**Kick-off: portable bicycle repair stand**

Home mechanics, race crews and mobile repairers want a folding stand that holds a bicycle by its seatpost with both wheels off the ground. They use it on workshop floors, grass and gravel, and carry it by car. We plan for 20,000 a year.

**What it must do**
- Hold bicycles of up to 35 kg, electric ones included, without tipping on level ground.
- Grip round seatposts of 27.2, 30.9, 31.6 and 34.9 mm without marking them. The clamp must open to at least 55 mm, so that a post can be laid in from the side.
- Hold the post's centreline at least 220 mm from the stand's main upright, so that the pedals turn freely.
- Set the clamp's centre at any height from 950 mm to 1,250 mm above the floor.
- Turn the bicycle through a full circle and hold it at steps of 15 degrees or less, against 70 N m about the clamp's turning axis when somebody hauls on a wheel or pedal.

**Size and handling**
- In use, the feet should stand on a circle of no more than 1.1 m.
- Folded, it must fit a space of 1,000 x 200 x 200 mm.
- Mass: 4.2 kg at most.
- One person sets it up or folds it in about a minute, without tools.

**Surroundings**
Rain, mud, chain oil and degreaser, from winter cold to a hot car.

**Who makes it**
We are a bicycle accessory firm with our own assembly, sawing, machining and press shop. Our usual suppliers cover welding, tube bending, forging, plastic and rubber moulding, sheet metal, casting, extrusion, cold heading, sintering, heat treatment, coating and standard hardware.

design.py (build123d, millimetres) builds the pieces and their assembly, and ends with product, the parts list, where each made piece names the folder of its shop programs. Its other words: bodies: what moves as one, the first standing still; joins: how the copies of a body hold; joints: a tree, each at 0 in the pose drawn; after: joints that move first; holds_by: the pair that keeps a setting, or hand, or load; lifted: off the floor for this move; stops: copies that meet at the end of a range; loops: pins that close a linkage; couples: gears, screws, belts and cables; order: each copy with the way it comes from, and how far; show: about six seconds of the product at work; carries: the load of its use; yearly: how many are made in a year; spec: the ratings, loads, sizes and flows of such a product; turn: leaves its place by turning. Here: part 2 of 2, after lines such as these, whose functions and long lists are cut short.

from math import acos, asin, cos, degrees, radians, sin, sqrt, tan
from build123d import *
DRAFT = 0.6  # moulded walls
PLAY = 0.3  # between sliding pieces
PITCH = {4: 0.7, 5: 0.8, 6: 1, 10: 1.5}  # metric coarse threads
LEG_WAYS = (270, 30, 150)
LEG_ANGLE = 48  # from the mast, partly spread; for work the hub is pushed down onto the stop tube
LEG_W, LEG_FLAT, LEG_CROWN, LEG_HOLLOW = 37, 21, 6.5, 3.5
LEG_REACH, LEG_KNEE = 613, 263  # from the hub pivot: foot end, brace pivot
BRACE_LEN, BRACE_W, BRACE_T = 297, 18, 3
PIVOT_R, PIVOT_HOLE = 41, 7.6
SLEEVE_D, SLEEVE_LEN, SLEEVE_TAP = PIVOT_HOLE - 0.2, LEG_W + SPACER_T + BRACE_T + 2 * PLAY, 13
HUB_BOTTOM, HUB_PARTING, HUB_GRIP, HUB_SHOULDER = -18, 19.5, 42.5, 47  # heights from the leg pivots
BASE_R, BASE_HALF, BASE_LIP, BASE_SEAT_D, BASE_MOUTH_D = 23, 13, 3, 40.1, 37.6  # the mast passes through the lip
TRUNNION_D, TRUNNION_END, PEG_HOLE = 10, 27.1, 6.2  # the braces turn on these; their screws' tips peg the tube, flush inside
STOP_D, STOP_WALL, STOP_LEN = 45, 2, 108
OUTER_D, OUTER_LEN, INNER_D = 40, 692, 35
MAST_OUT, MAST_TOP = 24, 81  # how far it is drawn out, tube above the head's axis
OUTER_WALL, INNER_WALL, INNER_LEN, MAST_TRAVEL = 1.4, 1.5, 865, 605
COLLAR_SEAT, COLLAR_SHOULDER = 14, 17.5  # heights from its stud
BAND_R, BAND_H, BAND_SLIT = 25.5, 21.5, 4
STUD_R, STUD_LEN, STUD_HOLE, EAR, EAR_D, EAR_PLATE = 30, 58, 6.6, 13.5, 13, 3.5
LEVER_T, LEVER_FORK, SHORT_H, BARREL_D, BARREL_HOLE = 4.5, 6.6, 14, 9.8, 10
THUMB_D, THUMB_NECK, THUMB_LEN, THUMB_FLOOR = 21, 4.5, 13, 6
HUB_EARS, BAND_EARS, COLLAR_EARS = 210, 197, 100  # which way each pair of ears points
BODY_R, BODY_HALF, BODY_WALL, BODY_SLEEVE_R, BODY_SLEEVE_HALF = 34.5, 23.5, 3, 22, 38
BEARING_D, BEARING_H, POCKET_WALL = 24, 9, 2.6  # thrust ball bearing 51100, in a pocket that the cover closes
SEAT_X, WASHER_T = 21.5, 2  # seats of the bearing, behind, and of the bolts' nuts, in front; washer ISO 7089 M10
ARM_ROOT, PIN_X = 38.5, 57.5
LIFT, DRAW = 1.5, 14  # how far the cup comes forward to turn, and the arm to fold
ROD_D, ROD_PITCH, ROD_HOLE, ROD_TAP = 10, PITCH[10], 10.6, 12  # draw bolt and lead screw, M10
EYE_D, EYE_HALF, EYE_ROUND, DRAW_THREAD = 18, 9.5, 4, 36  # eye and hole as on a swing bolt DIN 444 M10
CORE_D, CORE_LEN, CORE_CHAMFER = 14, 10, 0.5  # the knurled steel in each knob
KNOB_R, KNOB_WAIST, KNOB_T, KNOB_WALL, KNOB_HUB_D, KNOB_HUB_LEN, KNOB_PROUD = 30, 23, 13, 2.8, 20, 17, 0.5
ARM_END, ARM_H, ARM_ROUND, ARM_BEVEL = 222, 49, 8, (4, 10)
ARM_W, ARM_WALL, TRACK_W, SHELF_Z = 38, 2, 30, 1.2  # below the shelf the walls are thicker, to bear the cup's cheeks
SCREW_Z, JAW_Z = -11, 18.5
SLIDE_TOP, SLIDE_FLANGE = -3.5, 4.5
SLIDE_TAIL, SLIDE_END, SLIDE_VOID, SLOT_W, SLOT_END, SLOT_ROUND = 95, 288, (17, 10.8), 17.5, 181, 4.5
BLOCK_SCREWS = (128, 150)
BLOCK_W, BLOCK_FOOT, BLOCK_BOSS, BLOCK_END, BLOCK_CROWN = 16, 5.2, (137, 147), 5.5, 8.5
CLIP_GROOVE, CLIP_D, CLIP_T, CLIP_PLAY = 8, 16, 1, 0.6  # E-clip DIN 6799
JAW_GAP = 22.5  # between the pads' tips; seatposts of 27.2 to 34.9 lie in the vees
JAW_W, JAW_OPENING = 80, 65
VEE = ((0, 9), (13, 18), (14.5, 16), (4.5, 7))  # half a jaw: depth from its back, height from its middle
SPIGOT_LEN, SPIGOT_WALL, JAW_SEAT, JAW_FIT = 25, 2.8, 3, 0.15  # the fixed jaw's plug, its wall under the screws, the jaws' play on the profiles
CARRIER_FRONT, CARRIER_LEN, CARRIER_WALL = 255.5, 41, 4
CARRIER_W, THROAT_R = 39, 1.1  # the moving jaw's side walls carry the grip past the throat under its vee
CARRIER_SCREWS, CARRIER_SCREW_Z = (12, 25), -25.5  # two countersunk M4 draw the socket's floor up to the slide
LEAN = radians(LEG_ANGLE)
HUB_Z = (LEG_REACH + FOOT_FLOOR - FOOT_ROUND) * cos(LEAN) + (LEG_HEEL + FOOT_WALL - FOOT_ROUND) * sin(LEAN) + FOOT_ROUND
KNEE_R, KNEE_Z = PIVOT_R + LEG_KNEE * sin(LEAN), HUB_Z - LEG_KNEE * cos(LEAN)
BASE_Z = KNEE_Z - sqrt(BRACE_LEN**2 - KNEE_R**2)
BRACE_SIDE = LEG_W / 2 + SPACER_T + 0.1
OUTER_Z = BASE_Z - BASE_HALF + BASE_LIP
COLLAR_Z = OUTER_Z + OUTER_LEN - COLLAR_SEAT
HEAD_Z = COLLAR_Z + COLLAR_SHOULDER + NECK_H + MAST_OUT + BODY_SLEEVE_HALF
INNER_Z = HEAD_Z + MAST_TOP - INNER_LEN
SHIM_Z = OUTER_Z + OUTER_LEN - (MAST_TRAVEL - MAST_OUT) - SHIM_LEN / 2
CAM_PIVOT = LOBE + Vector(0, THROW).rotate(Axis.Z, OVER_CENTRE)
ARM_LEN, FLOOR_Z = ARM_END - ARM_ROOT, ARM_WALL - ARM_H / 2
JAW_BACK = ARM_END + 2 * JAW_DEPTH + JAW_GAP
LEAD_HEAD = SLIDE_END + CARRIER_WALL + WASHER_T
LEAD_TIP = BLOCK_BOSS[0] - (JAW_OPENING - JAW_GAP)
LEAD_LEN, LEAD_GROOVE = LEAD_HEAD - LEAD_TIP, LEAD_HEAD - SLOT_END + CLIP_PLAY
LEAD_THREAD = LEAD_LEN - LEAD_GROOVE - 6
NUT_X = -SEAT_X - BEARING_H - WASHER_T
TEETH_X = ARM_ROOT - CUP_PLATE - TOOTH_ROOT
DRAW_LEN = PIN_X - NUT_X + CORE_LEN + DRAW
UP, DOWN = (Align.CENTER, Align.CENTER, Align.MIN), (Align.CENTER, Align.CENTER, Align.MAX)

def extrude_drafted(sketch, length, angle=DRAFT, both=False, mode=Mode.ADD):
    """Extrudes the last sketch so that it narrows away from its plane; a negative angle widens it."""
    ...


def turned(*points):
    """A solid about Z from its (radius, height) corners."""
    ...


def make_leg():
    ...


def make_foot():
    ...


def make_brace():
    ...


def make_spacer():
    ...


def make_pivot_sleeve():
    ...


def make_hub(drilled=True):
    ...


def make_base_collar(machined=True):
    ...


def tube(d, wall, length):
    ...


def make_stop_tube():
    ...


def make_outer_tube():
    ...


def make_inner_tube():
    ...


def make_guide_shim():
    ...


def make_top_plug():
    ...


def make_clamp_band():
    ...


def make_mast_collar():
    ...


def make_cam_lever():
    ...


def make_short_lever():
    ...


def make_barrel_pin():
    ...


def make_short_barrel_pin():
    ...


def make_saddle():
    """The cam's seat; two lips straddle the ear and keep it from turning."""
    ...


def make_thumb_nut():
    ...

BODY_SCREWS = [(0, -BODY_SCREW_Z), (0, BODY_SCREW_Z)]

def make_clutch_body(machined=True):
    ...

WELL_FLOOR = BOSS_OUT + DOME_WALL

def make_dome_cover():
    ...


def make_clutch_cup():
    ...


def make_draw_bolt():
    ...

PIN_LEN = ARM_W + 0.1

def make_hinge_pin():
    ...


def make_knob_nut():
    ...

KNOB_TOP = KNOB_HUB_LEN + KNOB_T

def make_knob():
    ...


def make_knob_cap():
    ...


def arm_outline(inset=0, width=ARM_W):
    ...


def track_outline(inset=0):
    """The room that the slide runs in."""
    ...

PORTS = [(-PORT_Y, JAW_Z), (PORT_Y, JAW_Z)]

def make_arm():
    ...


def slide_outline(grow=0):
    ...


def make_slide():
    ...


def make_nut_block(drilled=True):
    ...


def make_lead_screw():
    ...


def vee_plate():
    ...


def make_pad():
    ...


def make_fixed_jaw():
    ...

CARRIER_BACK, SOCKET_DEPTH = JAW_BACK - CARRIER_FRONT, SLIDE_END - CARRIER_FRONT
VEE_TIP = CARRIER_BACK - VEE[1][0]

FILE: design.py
THROAT = (VEE_TIP + 1.35, -1.3)  # where the vee's lower edge, run on, meets the carrier's nose
CARRIER_FACE = [(0, -8), (8, -1.7), THROAT, *((CARRIER_BACK - x, JAW_Z - z) for x, z in VEE[1::-1])]

def carrier_screw_room(x):
    """For a countersunk screw ISO 10642 M4."""
    return Pos(x, 0, CARRIER_SCREW_Z) * turned((0, -ARM_H), (4.5, -ARM_H), (4.5, 0), (2.25, 2.25), (2.2, FLOOR_Z + PLAY - CARRIER_SCREW_Z), (0, FLOOR_Z + PLAY - CARRIER_SCREW_Z))


def make_moving_jaw():
    with BuildPart() as jaw:
        with BuildSketch(Plane.YZ) as sketch:
            with Locations((0, -0.5)):
                add(arm_outline(-1, CARRIER_W - 2))
        extrude_drafted(sketch, CARRIER_LEN)
        fillet(jaw.edges().group_by(Axis.X)[-1], 1.5)
        with BuildSketch(Plane.YZ.offset(CARRIER_LEN)) as sketch:  # cored from the rear
            add(track_outline())
            with Locations((0, SLIDE_TOP + 3.3)):
                Rectangle(ARM_W, ARM_H, align=(Align.CENTER, Align.MAX), mode=Mode.SUBTRACT)
            with Locations((-5, 0), (5, 0)):
                Rectangle(2.2, ARM_H, mode=Mode.SUBTRACT)
        extrude_drafted(sketch, VEE_TIP + 3 - CARRIER_LEN, mode=Mode.SUBTRACT)
        with BuildSketch(Plane.XZ) as sketch:
            Polygon(*CARRIER_FACE, (CARRIER_BACK, ARM_H), (0, ARM_H), align=None)
            fillet(sketch.vertices().sort_by_distance(THROAT)[0], THROAT_R)
        extrude(amount=JAW_W / 2, both=True, mode=Mode.SUBTRACT)
        with Locations(Location((CARRIER_BACK, 0, JAW_Z), (0, 0, 180))):
            add(vee_plate())
        with BuildSketch(Plane.YZ.offset(SOCKET_DEPTH)) as sketch:
            with Locations((0, JAW_FIT)):
                add(slide_outline(JAW_FIT))
        extrude_drafted(sketch, -SOCKET_DEPTH, -DRAFT, mode=Mode.SUBTRACT)
        add([carrier_screw_room(x) for x in CARRIER_SCREWS], mode=Mode.SUBTRACT)
        with BuildSketch(Plane.YZ.offset(CARRIER_LEN)) as sketch:  # recess for the washer and the knob's hub
            add(track_outline(0.2))
            Rectangle(ARM_W, ARM_H, align=(Align.CENTER, Align.MAX), mode=Mode.INTERSECT)
        extrude_drafted(sketch, SOCKET_DEPTH + CARRIER_WALL - CARRIER_LEN, mode=Mode.SUBTRACT)
        with Locations(Plane.YZ.offset(CARRIER_LEN)), Locations((0, SCREW_Z)):
            Hole(ROD_HOLE / 2, CARRIER_LEN - SOCKET_DEPTH)
    return jaw.part


# Bought parts


def make_screw(d, length, head_d, head_h, key=0, edge=0):
    """A button or cap head with a hexagon socket of this key, or a pan head with a cross recess."""
    with BuildPart() as screw:
        Cylinder(head_d / 2, head_h, align=UP)
        fillet(screw.edges().sort_by(Axis.Z)[-1], edge or head_h * (0.85 if key else 0.55))
        Cylinder(d / 2, length, align=DOWN)
        with BuildSketch(Plane.XY.offset(head_h)):
            if key:
                RegularPolygon(key / 2, 6, major_radius=False)
            else:
                Rectangle(d, 1)
                Rectangle(1, d)
        extrude(amount=-0.6 * head_h, mode=Mode.SUBTRACT)
    return screw.part


def make_carrier_screw():
    with BuildPart() as screw:
        add(turned((0, 0), (4.48, 0), (2, -2.48), (2, -8), (0, -8)))
        with BuildSketch():
            RegularPolygon(1.25, 6, major_radius=False)
        extrude(amount=-1.8, mode=Mode.SUBTRACT)
    return screw.part


def make_nut(d, flats, height, insert=0):
    r, bevel = flats / 2, 0.1 * d
    with BuildPart() as nut:
        with BuildSketch():
            RegularPolygon(r, 6, major_radius=False)
        extrude(amount=height)
        add(turned((0, 0), (r, 0), (1.16 * r, bevel), (1.16 * r, height - bevel), (r, height), (0, height)), mode=Mode.INTERSECT)
        if insert:
            add(turned((0, height), (0.94 * r, height), (0.8 * r, height + insert), (0, height + insert)))
        Hole(d / 2)
    return nut.part


def make_ring(bore, outside, height):
    return tube(outside, (outside - bore) / 2, height)


def make_clip():
    with BuildPart() as clip:
        add(make_ring(CLIP_GROOVE, CLIP_D, CLIP_T))
        Box(CLIP_D, 6.5, 3, align=(Align.MIN, Align.CENTER, Align.CENTER), mode=Mode.SUBTRACT)
    return clip.part


def make_stud():
    with BuildPart() as stud:
        Cylinder(3, STUD_LEN, align=DOWN)
    return stud.part


# Places


def beside(way, radius, side, z):
    """On a pivot of the leg that points this way, with Z along the pivot."""
    return Rot(0, 0, way) * Pos(radius, side, z) * Rot(-90, 0, 0)


def on_arm(x, z=0):
    return Pos(x, 0, HEAD_Z + z)


FLIP, FORWARD, BACKWARD = Rot(180, 0, 0), Rot(0, 90, 0), Rot(0, -90, 0)
LEGS = [Rot(0, 0, way) * Pos(PIVOT_R, 0, HUB_Z) * Rot(0, 90 - LEG_ANGLE, 0) for way in LEG_WAYS]
SLEEVES = [beside(way, r, side, z) * FLIP for r, side, z in ((PIVOT_R, -SLEEVE_LEN / 2, HUB_Z), (KNEE_R, -LEG_W / 2, KNEE_Z)) for way in LEG_WAYS]
BASE_PIVOTS = [beside(way, 0, TRUNNION_END, BASE_Z) for way in LEG_WAYS]
BANDS = [Location((0, 0, HUB_Z + HUB_SHOULDER + BAND_H / 2), (0, 0, HUB_EARS)), Location((0, 0, COLLAR_Z + COLLAR_SHOULDER + BAND_H / 2), (0, 0, BAND_EARS))]
COLLAR = Location((0, 0, COLLAR_Z), (0, 0, COLLAR_EARS))
LOCKS = [BANDS[0], BANDS[1] * FLIP, COLLAR * FLIP]
CAMS = [lock * Pos(CAM_PIVOT) for lock in LOCKS]
STUDS = [lock * Pos(CAM_PIVOT.X, 0) * Rot(-90, 0, 0) for lock in LOCKS]
KNOBS = [on_arm(NUT_X - KNOB_PROUD) * BACKWARD * Rot(0, 0, -90), on_arm(LEAD_HEAD + KNOB_PROUD, SCREW_Z) * FORWARD * Rot(0, 0, -90)]
PIVOT_ENDS = [place * Pos(0, 0, -SLEEVE_LEN) * FLIP for place in SLEEVES]
ROD_ENDS = [on_arm(PIN_X - DRAW_LEN) * BACKWARD, on_arm(LEAD_TIP, SCREW_Z) * BACKWARD]
PIN = on_arm(PIN_X) * Pos(0, -ARM_W / 2) * Rot(90, 0, 0)

if __name__ == "__main__":
    leg, foot, brace, spacer, sleeve = make_leg(), make_foot(), make_brace(), make_spacer(), make_pivot_sleeve()
    band, lever, barrel, saddle, thumb_nut = make_clamp_band(), make_cam_lever(), make_barrel_pin(), make_saddle(), make_thumb_nut()
    shim, knob, cap, pad = make_guide_shim(), make_knob(), make_knob_cap(), make_pad()
    pivot_screw, button_screw, jaw_screw = make_screw(5, 10, 9.5, 3.7), make_screw(6, 10, 10.5, 3.3, 4), make_screw(5, 16, 9.5, 2.75, 3)
    body_screw, block_screw, carrier_screw = make_screw(5, 65, 8.5, 5, 4, 0.5), make_screw(5, 8, 9.5, 3.7), make_carrier_screw()
    washer, knee_washer, stop_washer = make_ring(6.4, 18, 1.6), make_ring(5.3, 15, 1.2), make_ring(6.4, 12, 1.6)
    block_washer, thrust_washer = make_ring(5.3, 9, 1), make_ring(10.5, 20, WASHER_T)
    lock_nut, nut, stud = make_nut(5, 8, 4.7, 1.5), make_nut(6, 10, 5.2), make_stud()
    rise = degrees(asin((KNEE_Z - BASE_Z) / BRACE_LEN))
    assembly = Compound(children=[
        Location((0, 0, OUTER_Z)) * make_outer_tube(),  # Outer tube-1
        Location((0, 0, BASE_Z)) * make_base_collar(),  # Base collar-1
        Location((0, 0, BASE_Z + BASE_HALF)) * make_stop_tube(),  # Stop tube-1
        Location((0, 0, HUB_Z)) * make_hub(),  # Hub-1
        *[place * leg for place in LEGS],  # Leg
        *[place * Pos(LEG_REACH, 0) * Plane.YZ.location * foot for place in LEGS],  # Foot
        *[beside(way, 0, BRACE_SIDE, BASE_Z) * Rot(0, 0, -rise) * brace for way in LEG_WAYS],  # Brace
        *[beside(way, KNEE_R, LEG_W / 2, KNEE_Z) * spacer for way in LEG_WAYS],  # Spacer
        *[place * sleeve for place in SLEEVES],  # Pivot sleeve
        *[place * knee_washer for place in PIVOT_ENDS[3:]],  # Knee washer
        *[place * Pos(0, 0, lift) * pivot_screw for place, lift in zip(PIVOT_ENDS, [0] * 3 + [1.2] * 3)],  # Pivot screw
        *[place * washer for place in BASE_PIVOTS],  # Base washer
        *[place * Pos(0, 0, 1.6) * button_screw for place in BASE_PIVOTS],  # Base screw
        COLLAR * make_mast_collar(),  # Mast collar-1
        *[place * band for place in BANDS],  # Clamp band
        *[place * lever for place in CAMS[:2]],  # Cam lever
        CAMS[2] * make_short_lever(),  # Short lever-1
        *[place * barrel for place in CAMS[:2]],  # Barrel pin
        CAMS[2] * make_short_barrel_pin(),  # Short barrel pin-1
        *[place * Pos(0, 0, CAM_PIVOT.Y + 3.6) * stud for place in STUDS],  # Stud
        *[place * Pos(0, 0, EAR) * saddle for place in STUDS],  # Saddle
        *[place * FLIP * Pos(0, 0, EAR) * thumb_nut for place in STUDS],  # Thumb nut
        *[place * FLIP * Pos(0, 0, EAR + THUMB_FLOOR) * nut for place in STUDS],  # Nut
        Location((0, 0, INNER_Z)) * make_inner_tube(),  # Inner tube-1
        *[Location((0, 0, SHIM_Z), (0, 0, way)) * shim for way in (0, 180)],  # Guide shim
        Location((0, 0, INNER_Z + INNER_LEN)) * make_top_plug(),  # Top plug-1
        on_arm(0) * make_clutch_body(),  # Clutch body-1
        *[on_arm(-BODY_HALF - WELL_FLOOR, z) * BACKWARD * body_screw for _, z in BODY_SCREWS],  # Body screw
        *[on_arm(SEAT_X, z) * FORWARD * Rot(0, 0, 30) * lock_nut for _, z in BODY_SCREWS],  # Lock nut
        on_arm(-SEAT_X) * BACKWARD * make_ring(ROD_D + 0.1, BEARING_D, BEARING_H),  # Thrust bearing-1
        on_arm(-BODY_HALF) * make_dome_cover(),  # Dome cover-1
        on_arm(ARM_ROOT) * make_clutch_cup(),  # Clutch cup-1
        on_arm(PIN_X) * FORWARD * make_draw_bolt(),  # Draw bolt-1
        on_arm(NUT_X) * BACKWARD * make_knob_nut(),  # Knob nut-1
        KNOBS[0] * knob,  # Rear knob-1
        KNOBS[1] * knob,  # Front knob-1

        *[place * Pos(0, 0, KNOB_TOP) * cap for place in KNOBS],  # Knob cap
        *[place * stop_washer for place in ROD_ENDS],  # Stop washer
        *[place * Pos(0, 0, 1.6) * button_screw for place in ROD_ENDS],  # Stop screw
        on_arm(ARM_ROOT) * make_arm(),  # Arm-1
        PIN * make_hinge_pin(),  # Hinge pin-1
        PIN * Pos(0, 0, -PIN_LEN) * FLIP * make_screw(6, 12, 15, 2, 4),  # Hinge screw-1

        on_arm(BLOCK_BOSS[0], FLOOR_Z) * make_nut_block(),  # Nut block-1
        *[on_arm(x, -ARM_H / 2) * FLIP * block_washer for x in BLOCK_SCREWS],  # Block washer
        *[on_arm(x, -ARM_H / 2 - 1) * FLIP * block_screw for x in BLOCK_SCREWS],  # Block screw
        on_arm(ARM_END, JAW_Z) * make_fixed_jaw(),  # Fixed jaw-1
        *[on_arm(ARM_END + JAW_SEAT) * Pos(0, y, z) * FORWARD * jaw_screw for y, z in PORTS],  # Jaw screw
        on_arm(SLIDE_TAIL) * make_slide(),  # Slide-1
        on_arm(CARRIER_FRONT) * make_moving_jaw(),  # Moving jaw-1
        *[on_arm(CARRIER_FRONT + x, CARRIER_SCREW_Z) * FLIP * carrier_screw for x in CARRIER_SCREWS],  # Carrier screw
        on_arm(ARM_END, JAW_Z) * pad,  # Pad-1
        on_arm(JAW_BACK, JAW_Z) * Rot(0, 0, 180) * pad,  # Pad-2
        on_arm(LEAD_HEAD, SCREW_Z) * FORWARD * make_lead_screw(),  # Lead screw-1
        on_arm(LEAD_HEAD, SCREW_Z) * BACKWARD * thrust_washer,  # Thrust washer-1
        on_arm(NUT_X) * FORWARD * thrust_washer,  # Thrust washer-2
        on_arm(LEAD_HEAD - LEAD_GROOVE, SCREW_Z) * BACKWARD * Rot(0, 0, 180) * make_clip(),  # Clip-1
    ])


def hub_height(lean):
    """Of the leg pivots above the base pivots."""
    return LEG_KNEE * cos(lean) + sqrt(BRACE_LEN**2 - (PIVOT_R + LEG_KNEE * sin(lean)) ** 2)


def made(folder, material, finish, **more):
    return {"folder": folder, "material": material, "finish": finish, **more}


def thread(male, start, end, d=ROD_D):
    return [{"male": male, "d": d, "pitch": PITCH[d], "from": start, "to": end}]


def z_of(place):
    return (place * Pos(0, 0, 1)).position - place.position


def put(*copies, way=(0, 0, 1), travel=30):
    return {"put": list(copies), "from": way, "travel": travel}


def tripod_steps(n):
    out, along = z_of(BASE_PIVOTS[n - 1]), z_of(LEGS[n - 1] * FORWARD)
    return [
        {"group": f"leg {n}", "steps": [{"put": [f"Leg-{n}"]}, put(f"Foot-{n}", way=along)]},
        put(f"@leg {n}", way=along, travel=60),
        put(f"Pivot sleeve-{n}", f"Pivot sleeve-{n + 3}", way=-out, travel=50),
        put(f"Spacer-{n}", way=out, travel=12),
        put(f"Brace-{n}", way=out, travel=6),
        put(f"Knee washer-{n}", f"Base washer-{n}", way=out, travel=12),
        put(f"Pivot screw-{n}", f"Pivot screw-{n + 3}", f"Base screw-{n}", way=out, travel=12),
    ]


def lock_steps(n):
    out, (lever, barrel) = z_of(STUDS[n - 1]), CAM_PARTS[n - 1]
    return [
        {"group": f"cam {n}", "steps": [{"put": [lever]}, put(barrel), put(f"Stud-{n}", way=-out, travel=15), put(f"Saddle-{n}", way=-out, travel=50)]},
        put(f"@cam {n}", way=out, travel=50),
        put(f"Thumb nut-{n}", way=-out, travel=20),
        put(f"Nut-{n}", way=-out, travel=10),
    ]


NYLON, STRONG_ALLOY, PROFILE, CASTING, BOLT = "PA6-GF30", "aluminium 6061-T6", "aluminium 6063-T6", "aluminium A380", "bolt steel 23MnB4"
RUBBER = "rubber CR", "black rubber"
BLACK, RED, SILVER, PLATED = "black plastic", "#c4101e anodised aluminium", "aluminium", "zinc steel"
FLAKE = {"material": "steel", "finish": "zinc flake"}  # bought fasteners that stand in the weather, coated to ISO 10683
BLACK_FLAKE = {"material": "steel", "finish": "black zinc flake"}
CAM_PARTS = [("Cam lever-1", "Barrel pin-1"), ("Cam lever-2", "Barrel pin-2"), ("Short lever-1", "Short barrel pin-1")]
CAM_NAMES = [("hub lever", "hub"), ("mast lever", "frame"), ("collar lever", "frame")]
FOLDED, CAM_FREE, CAM_OPEN = -0.3, -135, -170  # degrees: legs from the mast when folded, levers when the tube is free and when wide open
HUB_UP, HUB_DOWN = hub_height(radians(FOLDED)) - hub_height(LEAN), BASE_Z + BASE_HALF + STOP_LEN - HUB_Z - HUB_BOTTOM
KNOB_EASED, KNOB_BACK, JAW_TURN = 360 * LIFT / ROD_PITCH, 360 * DRAW / ROD_PITCH, 360 / ROD_PITCH
AHEAD, ASTERN, BELOW = (1, 0, 0), (-1, 0, 0), (0, 0, -1)
ACROSS_BARREL = thread(False, (0, -BARREL_D / 2, 0), (0, BARREL_D / 2, 0), 6)
RATED = 379  # newtons at the jaws

product = {
    "name": "Folding bicycle repair stand",
    "yearly": 20000,
    "pieces": {
        "Outer tube": made("outer_tube", STRONG_ALLOY, SILVER),
        "Base collar": made("base_collar", CASTING, "black paint"),
        "Stop tube": made("stop_tube", "PVC", BLACK),
        "Hub": made("hub", NYLON, BLACK),
        "Leg": made("leg", PROFILE, SILVER),
        "Foot": made("foot", *RUBBER),
        "Brace": made("brace", "mild steel S235", "black paint"),
        "Spacer": made("spacer", NYLON, BLACK),
        "Pivot sleeve": made("pivot_sleeve", "cold-heading steel C10C", PLATED),
        "Mast collar": made("mast_collar", NYLON, BLACK),
        "Clamp band": made("clamp_band", CASTING, "black paint"),
        "Cam lever": made("cam_lever", CASTING, "black paint"),
        "Short lever": made("short_lever", CASTING, "black paint"),
        "Barrel pin": made("barrel_pin", "cold-heading steel C10C", PLATED, threads=ACROSS_BARREL),
        "Short barrel pin": made("short_barrel_pin", "cold-heading steel C10C", PLATED, threads=ACROSS_BARREL),
        "Saddle": made("saddle", NYLON, BLACK),
        "Thumb nut": made("thumb_nut", NYLON, BLACK),
        "Inner tube": made("inner_tube", STRONG_ALLOY, SILVER),
        "Guide shim": made("guide_shim", "acetal (POM)", BLACK),
        "Top plug": made("top_plug", *RUBBER),
        "Clutch body": made("clutch_body", NYLON, BLACK),
        "Dome cover": made("dome_cover", "PP", BLACK),
        "Clutch cup": made("clutch_cup", CASTING, "black paint"),
        "Draw bolt": made("draw_bolt", BOLT, PLATED, threads=thread(True, (0, 0, DRAW_THREAD - DRAW_LEN), (0, 0, -DRAW_LEN))),
        "Knob nut": made("knob_nut", "free-cutting steel 11SMnPb30", PLATED, threads=thread(False, (0, 0, 0), (0, 0, CORE_LEN))),
        "Rear knob": made("rear_knob", NYLON, BLACK),
        "Front knob": made("front_knob", NYLON, BLACK),
        "Knob cap": made("knob_cap", *RUBBER),
        "Arm": made("arm", STRONG_ALLOY, RED),
        "Hinge pin": made("hinge_pin", BOLT, PLATED),
        "Nut block": made("nut_block", "sintered steel", "blackened steel", threads=thread(False, (0, 0, SCREW_Z - FLOOR_Z), (BLOCK_BOSS[1] - BLOCK_BOSS[0], 0, SCREW_Z - FLOOR_Z))),
        "Fixed jaw": made("fixed_jaw", NYLON, BLACK),
        "Slide": made("slide", STRONG_ALLOY, RED),
        "Moving jaw": made("moving_jaw", NYLON, BLACK),
        "Pad": made("pad", "rubber NBR", "black rubber"),
        "Lead screw": made("lead_screw", BOLT, PLATED, threads=thread(True, (0, 0, LEAD_THREAD - LEAD_LEN), (0, 0, -LEAD_LEN))),
        # all screws but the body's, and the studs' inner ends, are bought with a thread-locking patch (DIN 267-28), which the names leave out
        "Pivot screw": {"bought": "ISO7045 M5x10", **FLAKE},
        "Knee washer": {"bought": "large washer ISO 7093 for M5", **BLACK_FLAKE},
        "Base washer": {"bought": "large washer ISO 7093 for M6", **BLACK_FLAKE},
        "Base screw": {"bought": "ISO7380 M6x10", **BLACK_FLAKE},
        "Stud": {"bought": f"ROD M6x{STUD_LEN}", **FLAKE},
        "Nut": {"bought": "ISO4032 M6"},
        "Body screw": {"bought": "ISO4762 M5x65", **BLACK_FLAKE},
        "Lock nut": {"bought": "ISO7040 M5"},
        "Thrust bearing": {"bought": "thrust ball bearing 51100", "material": "bearing steel 100Cr6", "finish": "steel", "grams": 20},
        "Stop washer": {"bought": "ISO7089 M6"},
        "Stop screw": {"bought": "ISO7380 M6x10", **BLACK_FLAKE},
        "Hinge screw": {"bought": "flat-headed connector bolt M6x12", "material": "steel", "finish": PLATED, "threads": thread(True, (0, 0, 0), (0, 0, -12), 6)},
        "Block washer": {"bought": "ribbed lock washer DIN 9250 VS for M5", **BLACK_FLAKE},
        "Block screw": {"bought": "ISO7045 M5x8", **BLACK_FLAKE},
        "Jaw screw": {"bought": "ISO7380 M5x16", **BLACK_FLAKE},
        "Carrier screw": {"bought": "ISO10642 M4x8", **BLACK_FLAKE},
        "Thrust washer": {"bought": "ISO7089 M10"},
        "Clip": {"bought": "DIN6799 8"},
    },
    "bodies": {
        "frame": ["Outer tube-1"],
        "hub": ["Hub-1", "Clamp band-1", "Barrel pin-1", "Stud-1", "Saddle-1", "Thumb nut-1", "Nut-1", *(f"Pivot {part}-{n}" for part in ("sleeve", "screw") for n in (1, 2, 3))],
        **{f"leg {n}": [f"Leg-{n}", f"Foot-{n}", f"Spacer-{n}", f"Pivot sleeve-{n + 3}", f"Knee washer-{n}", f"Pivot screw-{n + 3}"] for n in (1, 2, 3)},
        **{f"brace {n}": [f"Brace-{n}"] for n in (1, 2, 3)},
        **{name: [lever] for (name, _), (lever, _) in zip(CAM_NAMES, CAM_PARTS)},
        "mast": ["Inner tube-1", "Guide shim-1", "Guide shim-2", "Top plug-1", "Clutch body-1", "Body screw-1", "Body screw-2", "Lock nut-1", "Lock nut-2", "Thrust bearing-1", "Thrust washer-2", "Dome cover-1"],
        "cup": ["Clutch cup-1"],
        "bolt": ["Draw bolt-1", "Stop washer-1", "Stop screw-1"],
        "rear knob": ["Rear knob-1", "Knob nut-1", "Knob cap-1"],
        "arm": ["Arm-1", "Hinge pin-1", "Hinge screw-1", "Nut block-1", "Block washer-1", "Block washer-2", "Block screw-1", "Block screw-2", "Fixed jaw-1", "Jaw screw-1", "Jaw screw-2", "Pad-1"],
        "jaw": ["Slide-1", "Moving jaw-1", "Carrier screw-1", "Carrier screw-2", "Pad-2", "Thrust washer-1"],
        "front knob": ["Lead screw-1", "Front knob-1", "Knob cap-2", "Clip-1", "Stop washer-2", "Stop screw-2"],
    },
    "joins": [
        ["Stop tube-1", "Base collar-1", "rests"],
        *([f"Foot-{n}", f"Leg-{n}", "press"] for n in (1, 2, 3)),
        ["Clamp band-1", "Hub-1", "snap"],
        ["Clamp band-2", "Mast collar-1", "snap"],
        ["Mast collar-1", "Outer tube-1", "clamp"],
        ["Top plug-1", "Inner tube-1", "press"],
        ["Rear knob-1", "Knob nut-1", "overmould"],
        ["Front knob-1", "Lead screw-1", "overmould"],
        ["Knob cap-1", "Rear knob-1", "press"],
        ["Knob cap-2", "Front knob-1", "press"],
        ["Pad-1", "Fixed jaw-1", "snap"],
        ["Pad-2", "Moving jaw-1", "snap"],
    ],
    "joints": [
        *({"name": name, "type": "hinge", "on": on, "moves": name, "at": cam.position, "axis": z_of(cam), "range": [CAM_OPEN, 0], "holds_by": [CAM_PARTS[k][0], f"Saddle-{k + 1}"]} for k, ((name, on), cam) in enumerate(zip(CAM_NAMES, CAMS))),
        {"name": "spread", "type": "slide", "on": "frame", "moves": "hub", "at": (0, 0, HUB_Z), "axis": (0, 0, 1), "range": [HUB_DOWN, HUB_UP], "after": {"hub lever": CAM_FREE}, "holds_by": ["Hub-1", "Outer tube-1"], "lifted": True},
        *({"name": f"leg {n}", "type": "hinge", "on": "hub", "moves": f"leg {n}", "at": LEGS[n - 1].position, "axis": z_of(BASE_PIVOTS[n - 1]), "lifted": True} for n in (1, 2, 3)),
        *({"name": f"brace {n}", "type": "hinge", "on": "frame", "moves": f"brace {n}", "at": BASE_PIVOTS[n - 1].position, "axis": z_of(BASE_PIVOTS[n - 1]), "lifted": True} for n in (1, 2, 3)),
        {"name": "height", "type": "turn-slide", "on": "frame", "moves": "mast", "at": (0, 0, COLLAR_Z), "axis": (0, 0, 1), "range": {"slide": [-MAST_OUT, MAST_TRAVEL - MAST_OUT], "turn": [-180, 180]}, "after": {"mast lever": CAM_FREE}, "holds_by": ["Mast collar-1", "Inner tube-1"]},
        {"name": "rotate", "type": "turn-slide", "on": "mast", "moves": "cup", "at": on_arm(TEETH_X).position, "axis": AHEAD, "range": {"slide": [0, LIFT], "turn": [-180, 180]}, "after": {"rear knob": -KNOB_EASED, "rotate.slide": LIFT}, "holds_by": ["Clutch cup-1", "Clutch body-1"]},
        {"name": "draw", "type": "slide", "on": "cup", "moves": "bolt", "at": on_arm(ARM_ROOT).position, "axis": AHEAD, "range": [0, DRAW], "after": {"rear knob": -KNOB_BACK}},
        {"name": "rear knob", "type": "screw", "on": "bolt", "moves": "rear knob", "at": on_arm(NUT_X).position, "axis": AHEAD, "pitch": ROD_PITCH, "range": [-KNOB_BACK, 0]},
        {"name": "fold", "type": "hinge", "on": "bolt", "moves": "arm", "at": on_arm(PIN_X).position, "axis": (0, 1, 0), "range": [-40, 90], "after": {"rear knob": -KNOB_BACK, "draw": DRAW}, "holds_by": ["Arm-1", "Clutch cup-1"]},
        {"name": "jaw", "type": "slide", "on": "arm", "moves": "jaw", "at": on_arm(ARM_END, SCREW_Z).position, "axis": AHEAD, "range": [-JAW_GAP, JAW_OPENING - JAW_GAP]},
        {"name": "front knob", "type": "hinge", "on": "jaw", "moves": "front knob", "at": on_arm(SLIDE_END, SCREW_Z).position, "axis": AHEAD, "range": [-JAW_GAP * JAW_TURN, (JAW_OPENING - JAW_GAP) * JAW_TURN]},
    ],
    "loops": [{"between": [f"leg {n}", f"brace {n}"], "at": SLEEVES[n + 2].position, "axis": z_of(SLEEVES[n + 2])} for n in (1, 2, 3)],
    "couples": [{"follows": "jaw", "drive": "front knob", "ratio": 1 / JAW_TURN, "between": ["Nut block-1", "Lead screw-1"]}],
    "stops": [
        {"joint": "spread", "at": HUB_DOWN, "between": ["Hub-1", "Stop tube-1"]},
        {"joint": "spread", "at": HUB_UP, "between": ["Leg-1", "Base screw-3"]},
        {"joint": "height.slide", "at": -MAST_OUT, "between": ["Clutch body-1", "Mast collar-1"]},
        {"joint": "height.slide", "at": MAST_TRAVEL - MAST_OUT, "between": ["Guide shim-1", "Mast collar-1"]},
        {"joint": "rear knob", "at": -KNOB_BACK, "between": ["Knob nut-1", "Stop washer-1"]},
        {"joint": "fold", "at": 90, "between": ["Arm-1", "Draw bolt-1"]},
        {"joint": "jaw", "at": JAW_OPENING - JAW_GAP, "between": ["Stop washer-2", "Nut block-1"]},
    ],
    "order": [
        # the knobs are moulded over nut and screw, not pushed on
        {"put": ["Outer tube-1"]},
        put("Base collar-1", way=BELOW),
        put("Stop tube-1", travel=OUTER_LEN),
        put("Hub-1", travel=OUTER_LEN - 300),
        put("Clamp band-1", travel=OUTER_LEN - 300),
        *tripod_steps(1), *tripod_steps(2), *tripod_steps(3),
        {"group": "mast", "steps": [{"put": ["Inner tube-1"]}, put("Guide shim-1", way=AHEAD), put("Guide shim-2", way=ASTERN)]},
        put("@mast", travel=OUTER_LEN),
        put("Mast collar-1", travel=220),
        put("Clamp band-2", travel=220),
        *lock_steps(1), *lock_steps(2), *lock_steps(3),
        put("Clutch body-1", travel=130),
        put("Thrust bearing-1", way=ASTERN),
        put("Dome cover-1", way=ASTERN),
        put("Body screw-1", "Body screw-2", way=ASTERN, travel=80),
        put("Lock nut-1", "Lock nut-2", way=AHEAD),
        put("Clutch cup-1", way=AHEAD),
        {"group": "arm", "steps": [
            {"put": ["Arm-1"]},
            put("Fixed jaw-1", way=AHEAD, travel=40),
            put("Jaw screw-1", "Jaw screw-2", way=AHEAD),
            put("Pad-1", way=AHEAD),
            {"group": "slide", "steps": [
                {"put": ["Moving jaw-1"]},
                put("Slide-1", way=ASTERN, travel=40),
                put("Carrier screw-1", "Carrier screw-2", way=BELOW),
                put("Pad-2", way=ASTERN),
                put("Thrust washer-1", way=AHEAD),
                {"group": "screw", "steps": [{"put": ["Lead screw-1"]}, put("Front knob-1", way=AHEAD), put("Knob cap-2", way=AHEAD)]},
                put("@screw", way=AHEAD, travel=LEAD_LEN + 10),
                put("Clip-1"),
                put("Nut block-1", way=ASTERN, travel=70),
                put("Stop washer-2", way=ASTERN),
                put("Stop screw-2", way=ASTERN),
            ]},
            put("@slide", way=AHEAD, travel=160),
            put("Block washer-1", "Block washer-2", way=BELOW),
            put("Block screw-1", "Block screw-2", way=BELOW),
            put("Draw bolt-1", way=ASTERN),
            put("Hinge pin-1", way=(0, -1, 0), travel=45),
            put("Hinge screw-1", way=(0, 1, 0)),
        ]},
        put("@arm", way=AHEAD, travel=DRAW_LEN + 10),
        put("Thrust washer-2", way=ASTERN),
        {"group": "rear knob", "steps": [{"put": ["Knob nut-1"]}, put("Rear knob-1", way=ASTERN)]},
        put("@rear knob", way=ASTERN),
        put("Stop washer-1", way=ASTERN),
        put("Stop screw-1", way=ASTERN),
        put("Knob cap-1", way=ASTERN),
        put("Top plug-1"),
    ],
    "show": [
        {"move": {"hub lever": CAM_FREE, "mast lever": CAM_FREE}, "seconds": 0.4},
        {"move": {"spread": HUB_DOWN, "height.slide": 400}, "seconds": 1.5},
        {"move": {"hub lever": 0, "mast lever": 0, "rear knob": -KNOB_EASED}, "seconds": 0.5},
        {"move": {"rotate.slide": LIFT}, "seconds": 0.2},
        {"move": {"rotate.turn": 90}, "seconds": 0.9},
        {"move": {"rotate.slide": 0}, "seconds": 0.2},
        {"move": {"rear knob": 0, "front knob": 30 * JAW_TURN}, "seconds": 1.2},
        {"move": {"front knob": -10 * JAW_TURN}, "seconds": 1.5},
    ],
    "carries": [{"on": ["Pad-1", "Pad-2"], "newtons": RATED}],
    "spec": {
        "grams": 3500,
        "loads": [{"joint": "rotate.turn", "newton_metres": 80}, *({"joint": f"{end} knob", "newton_metres": 5} for end in ("front", "rear"))],
        "work": [{"drive": "front knob", "by": "hand", "out": "jaw", "travel": JAW_OPENING, "newtons": 1000}],
    },
}
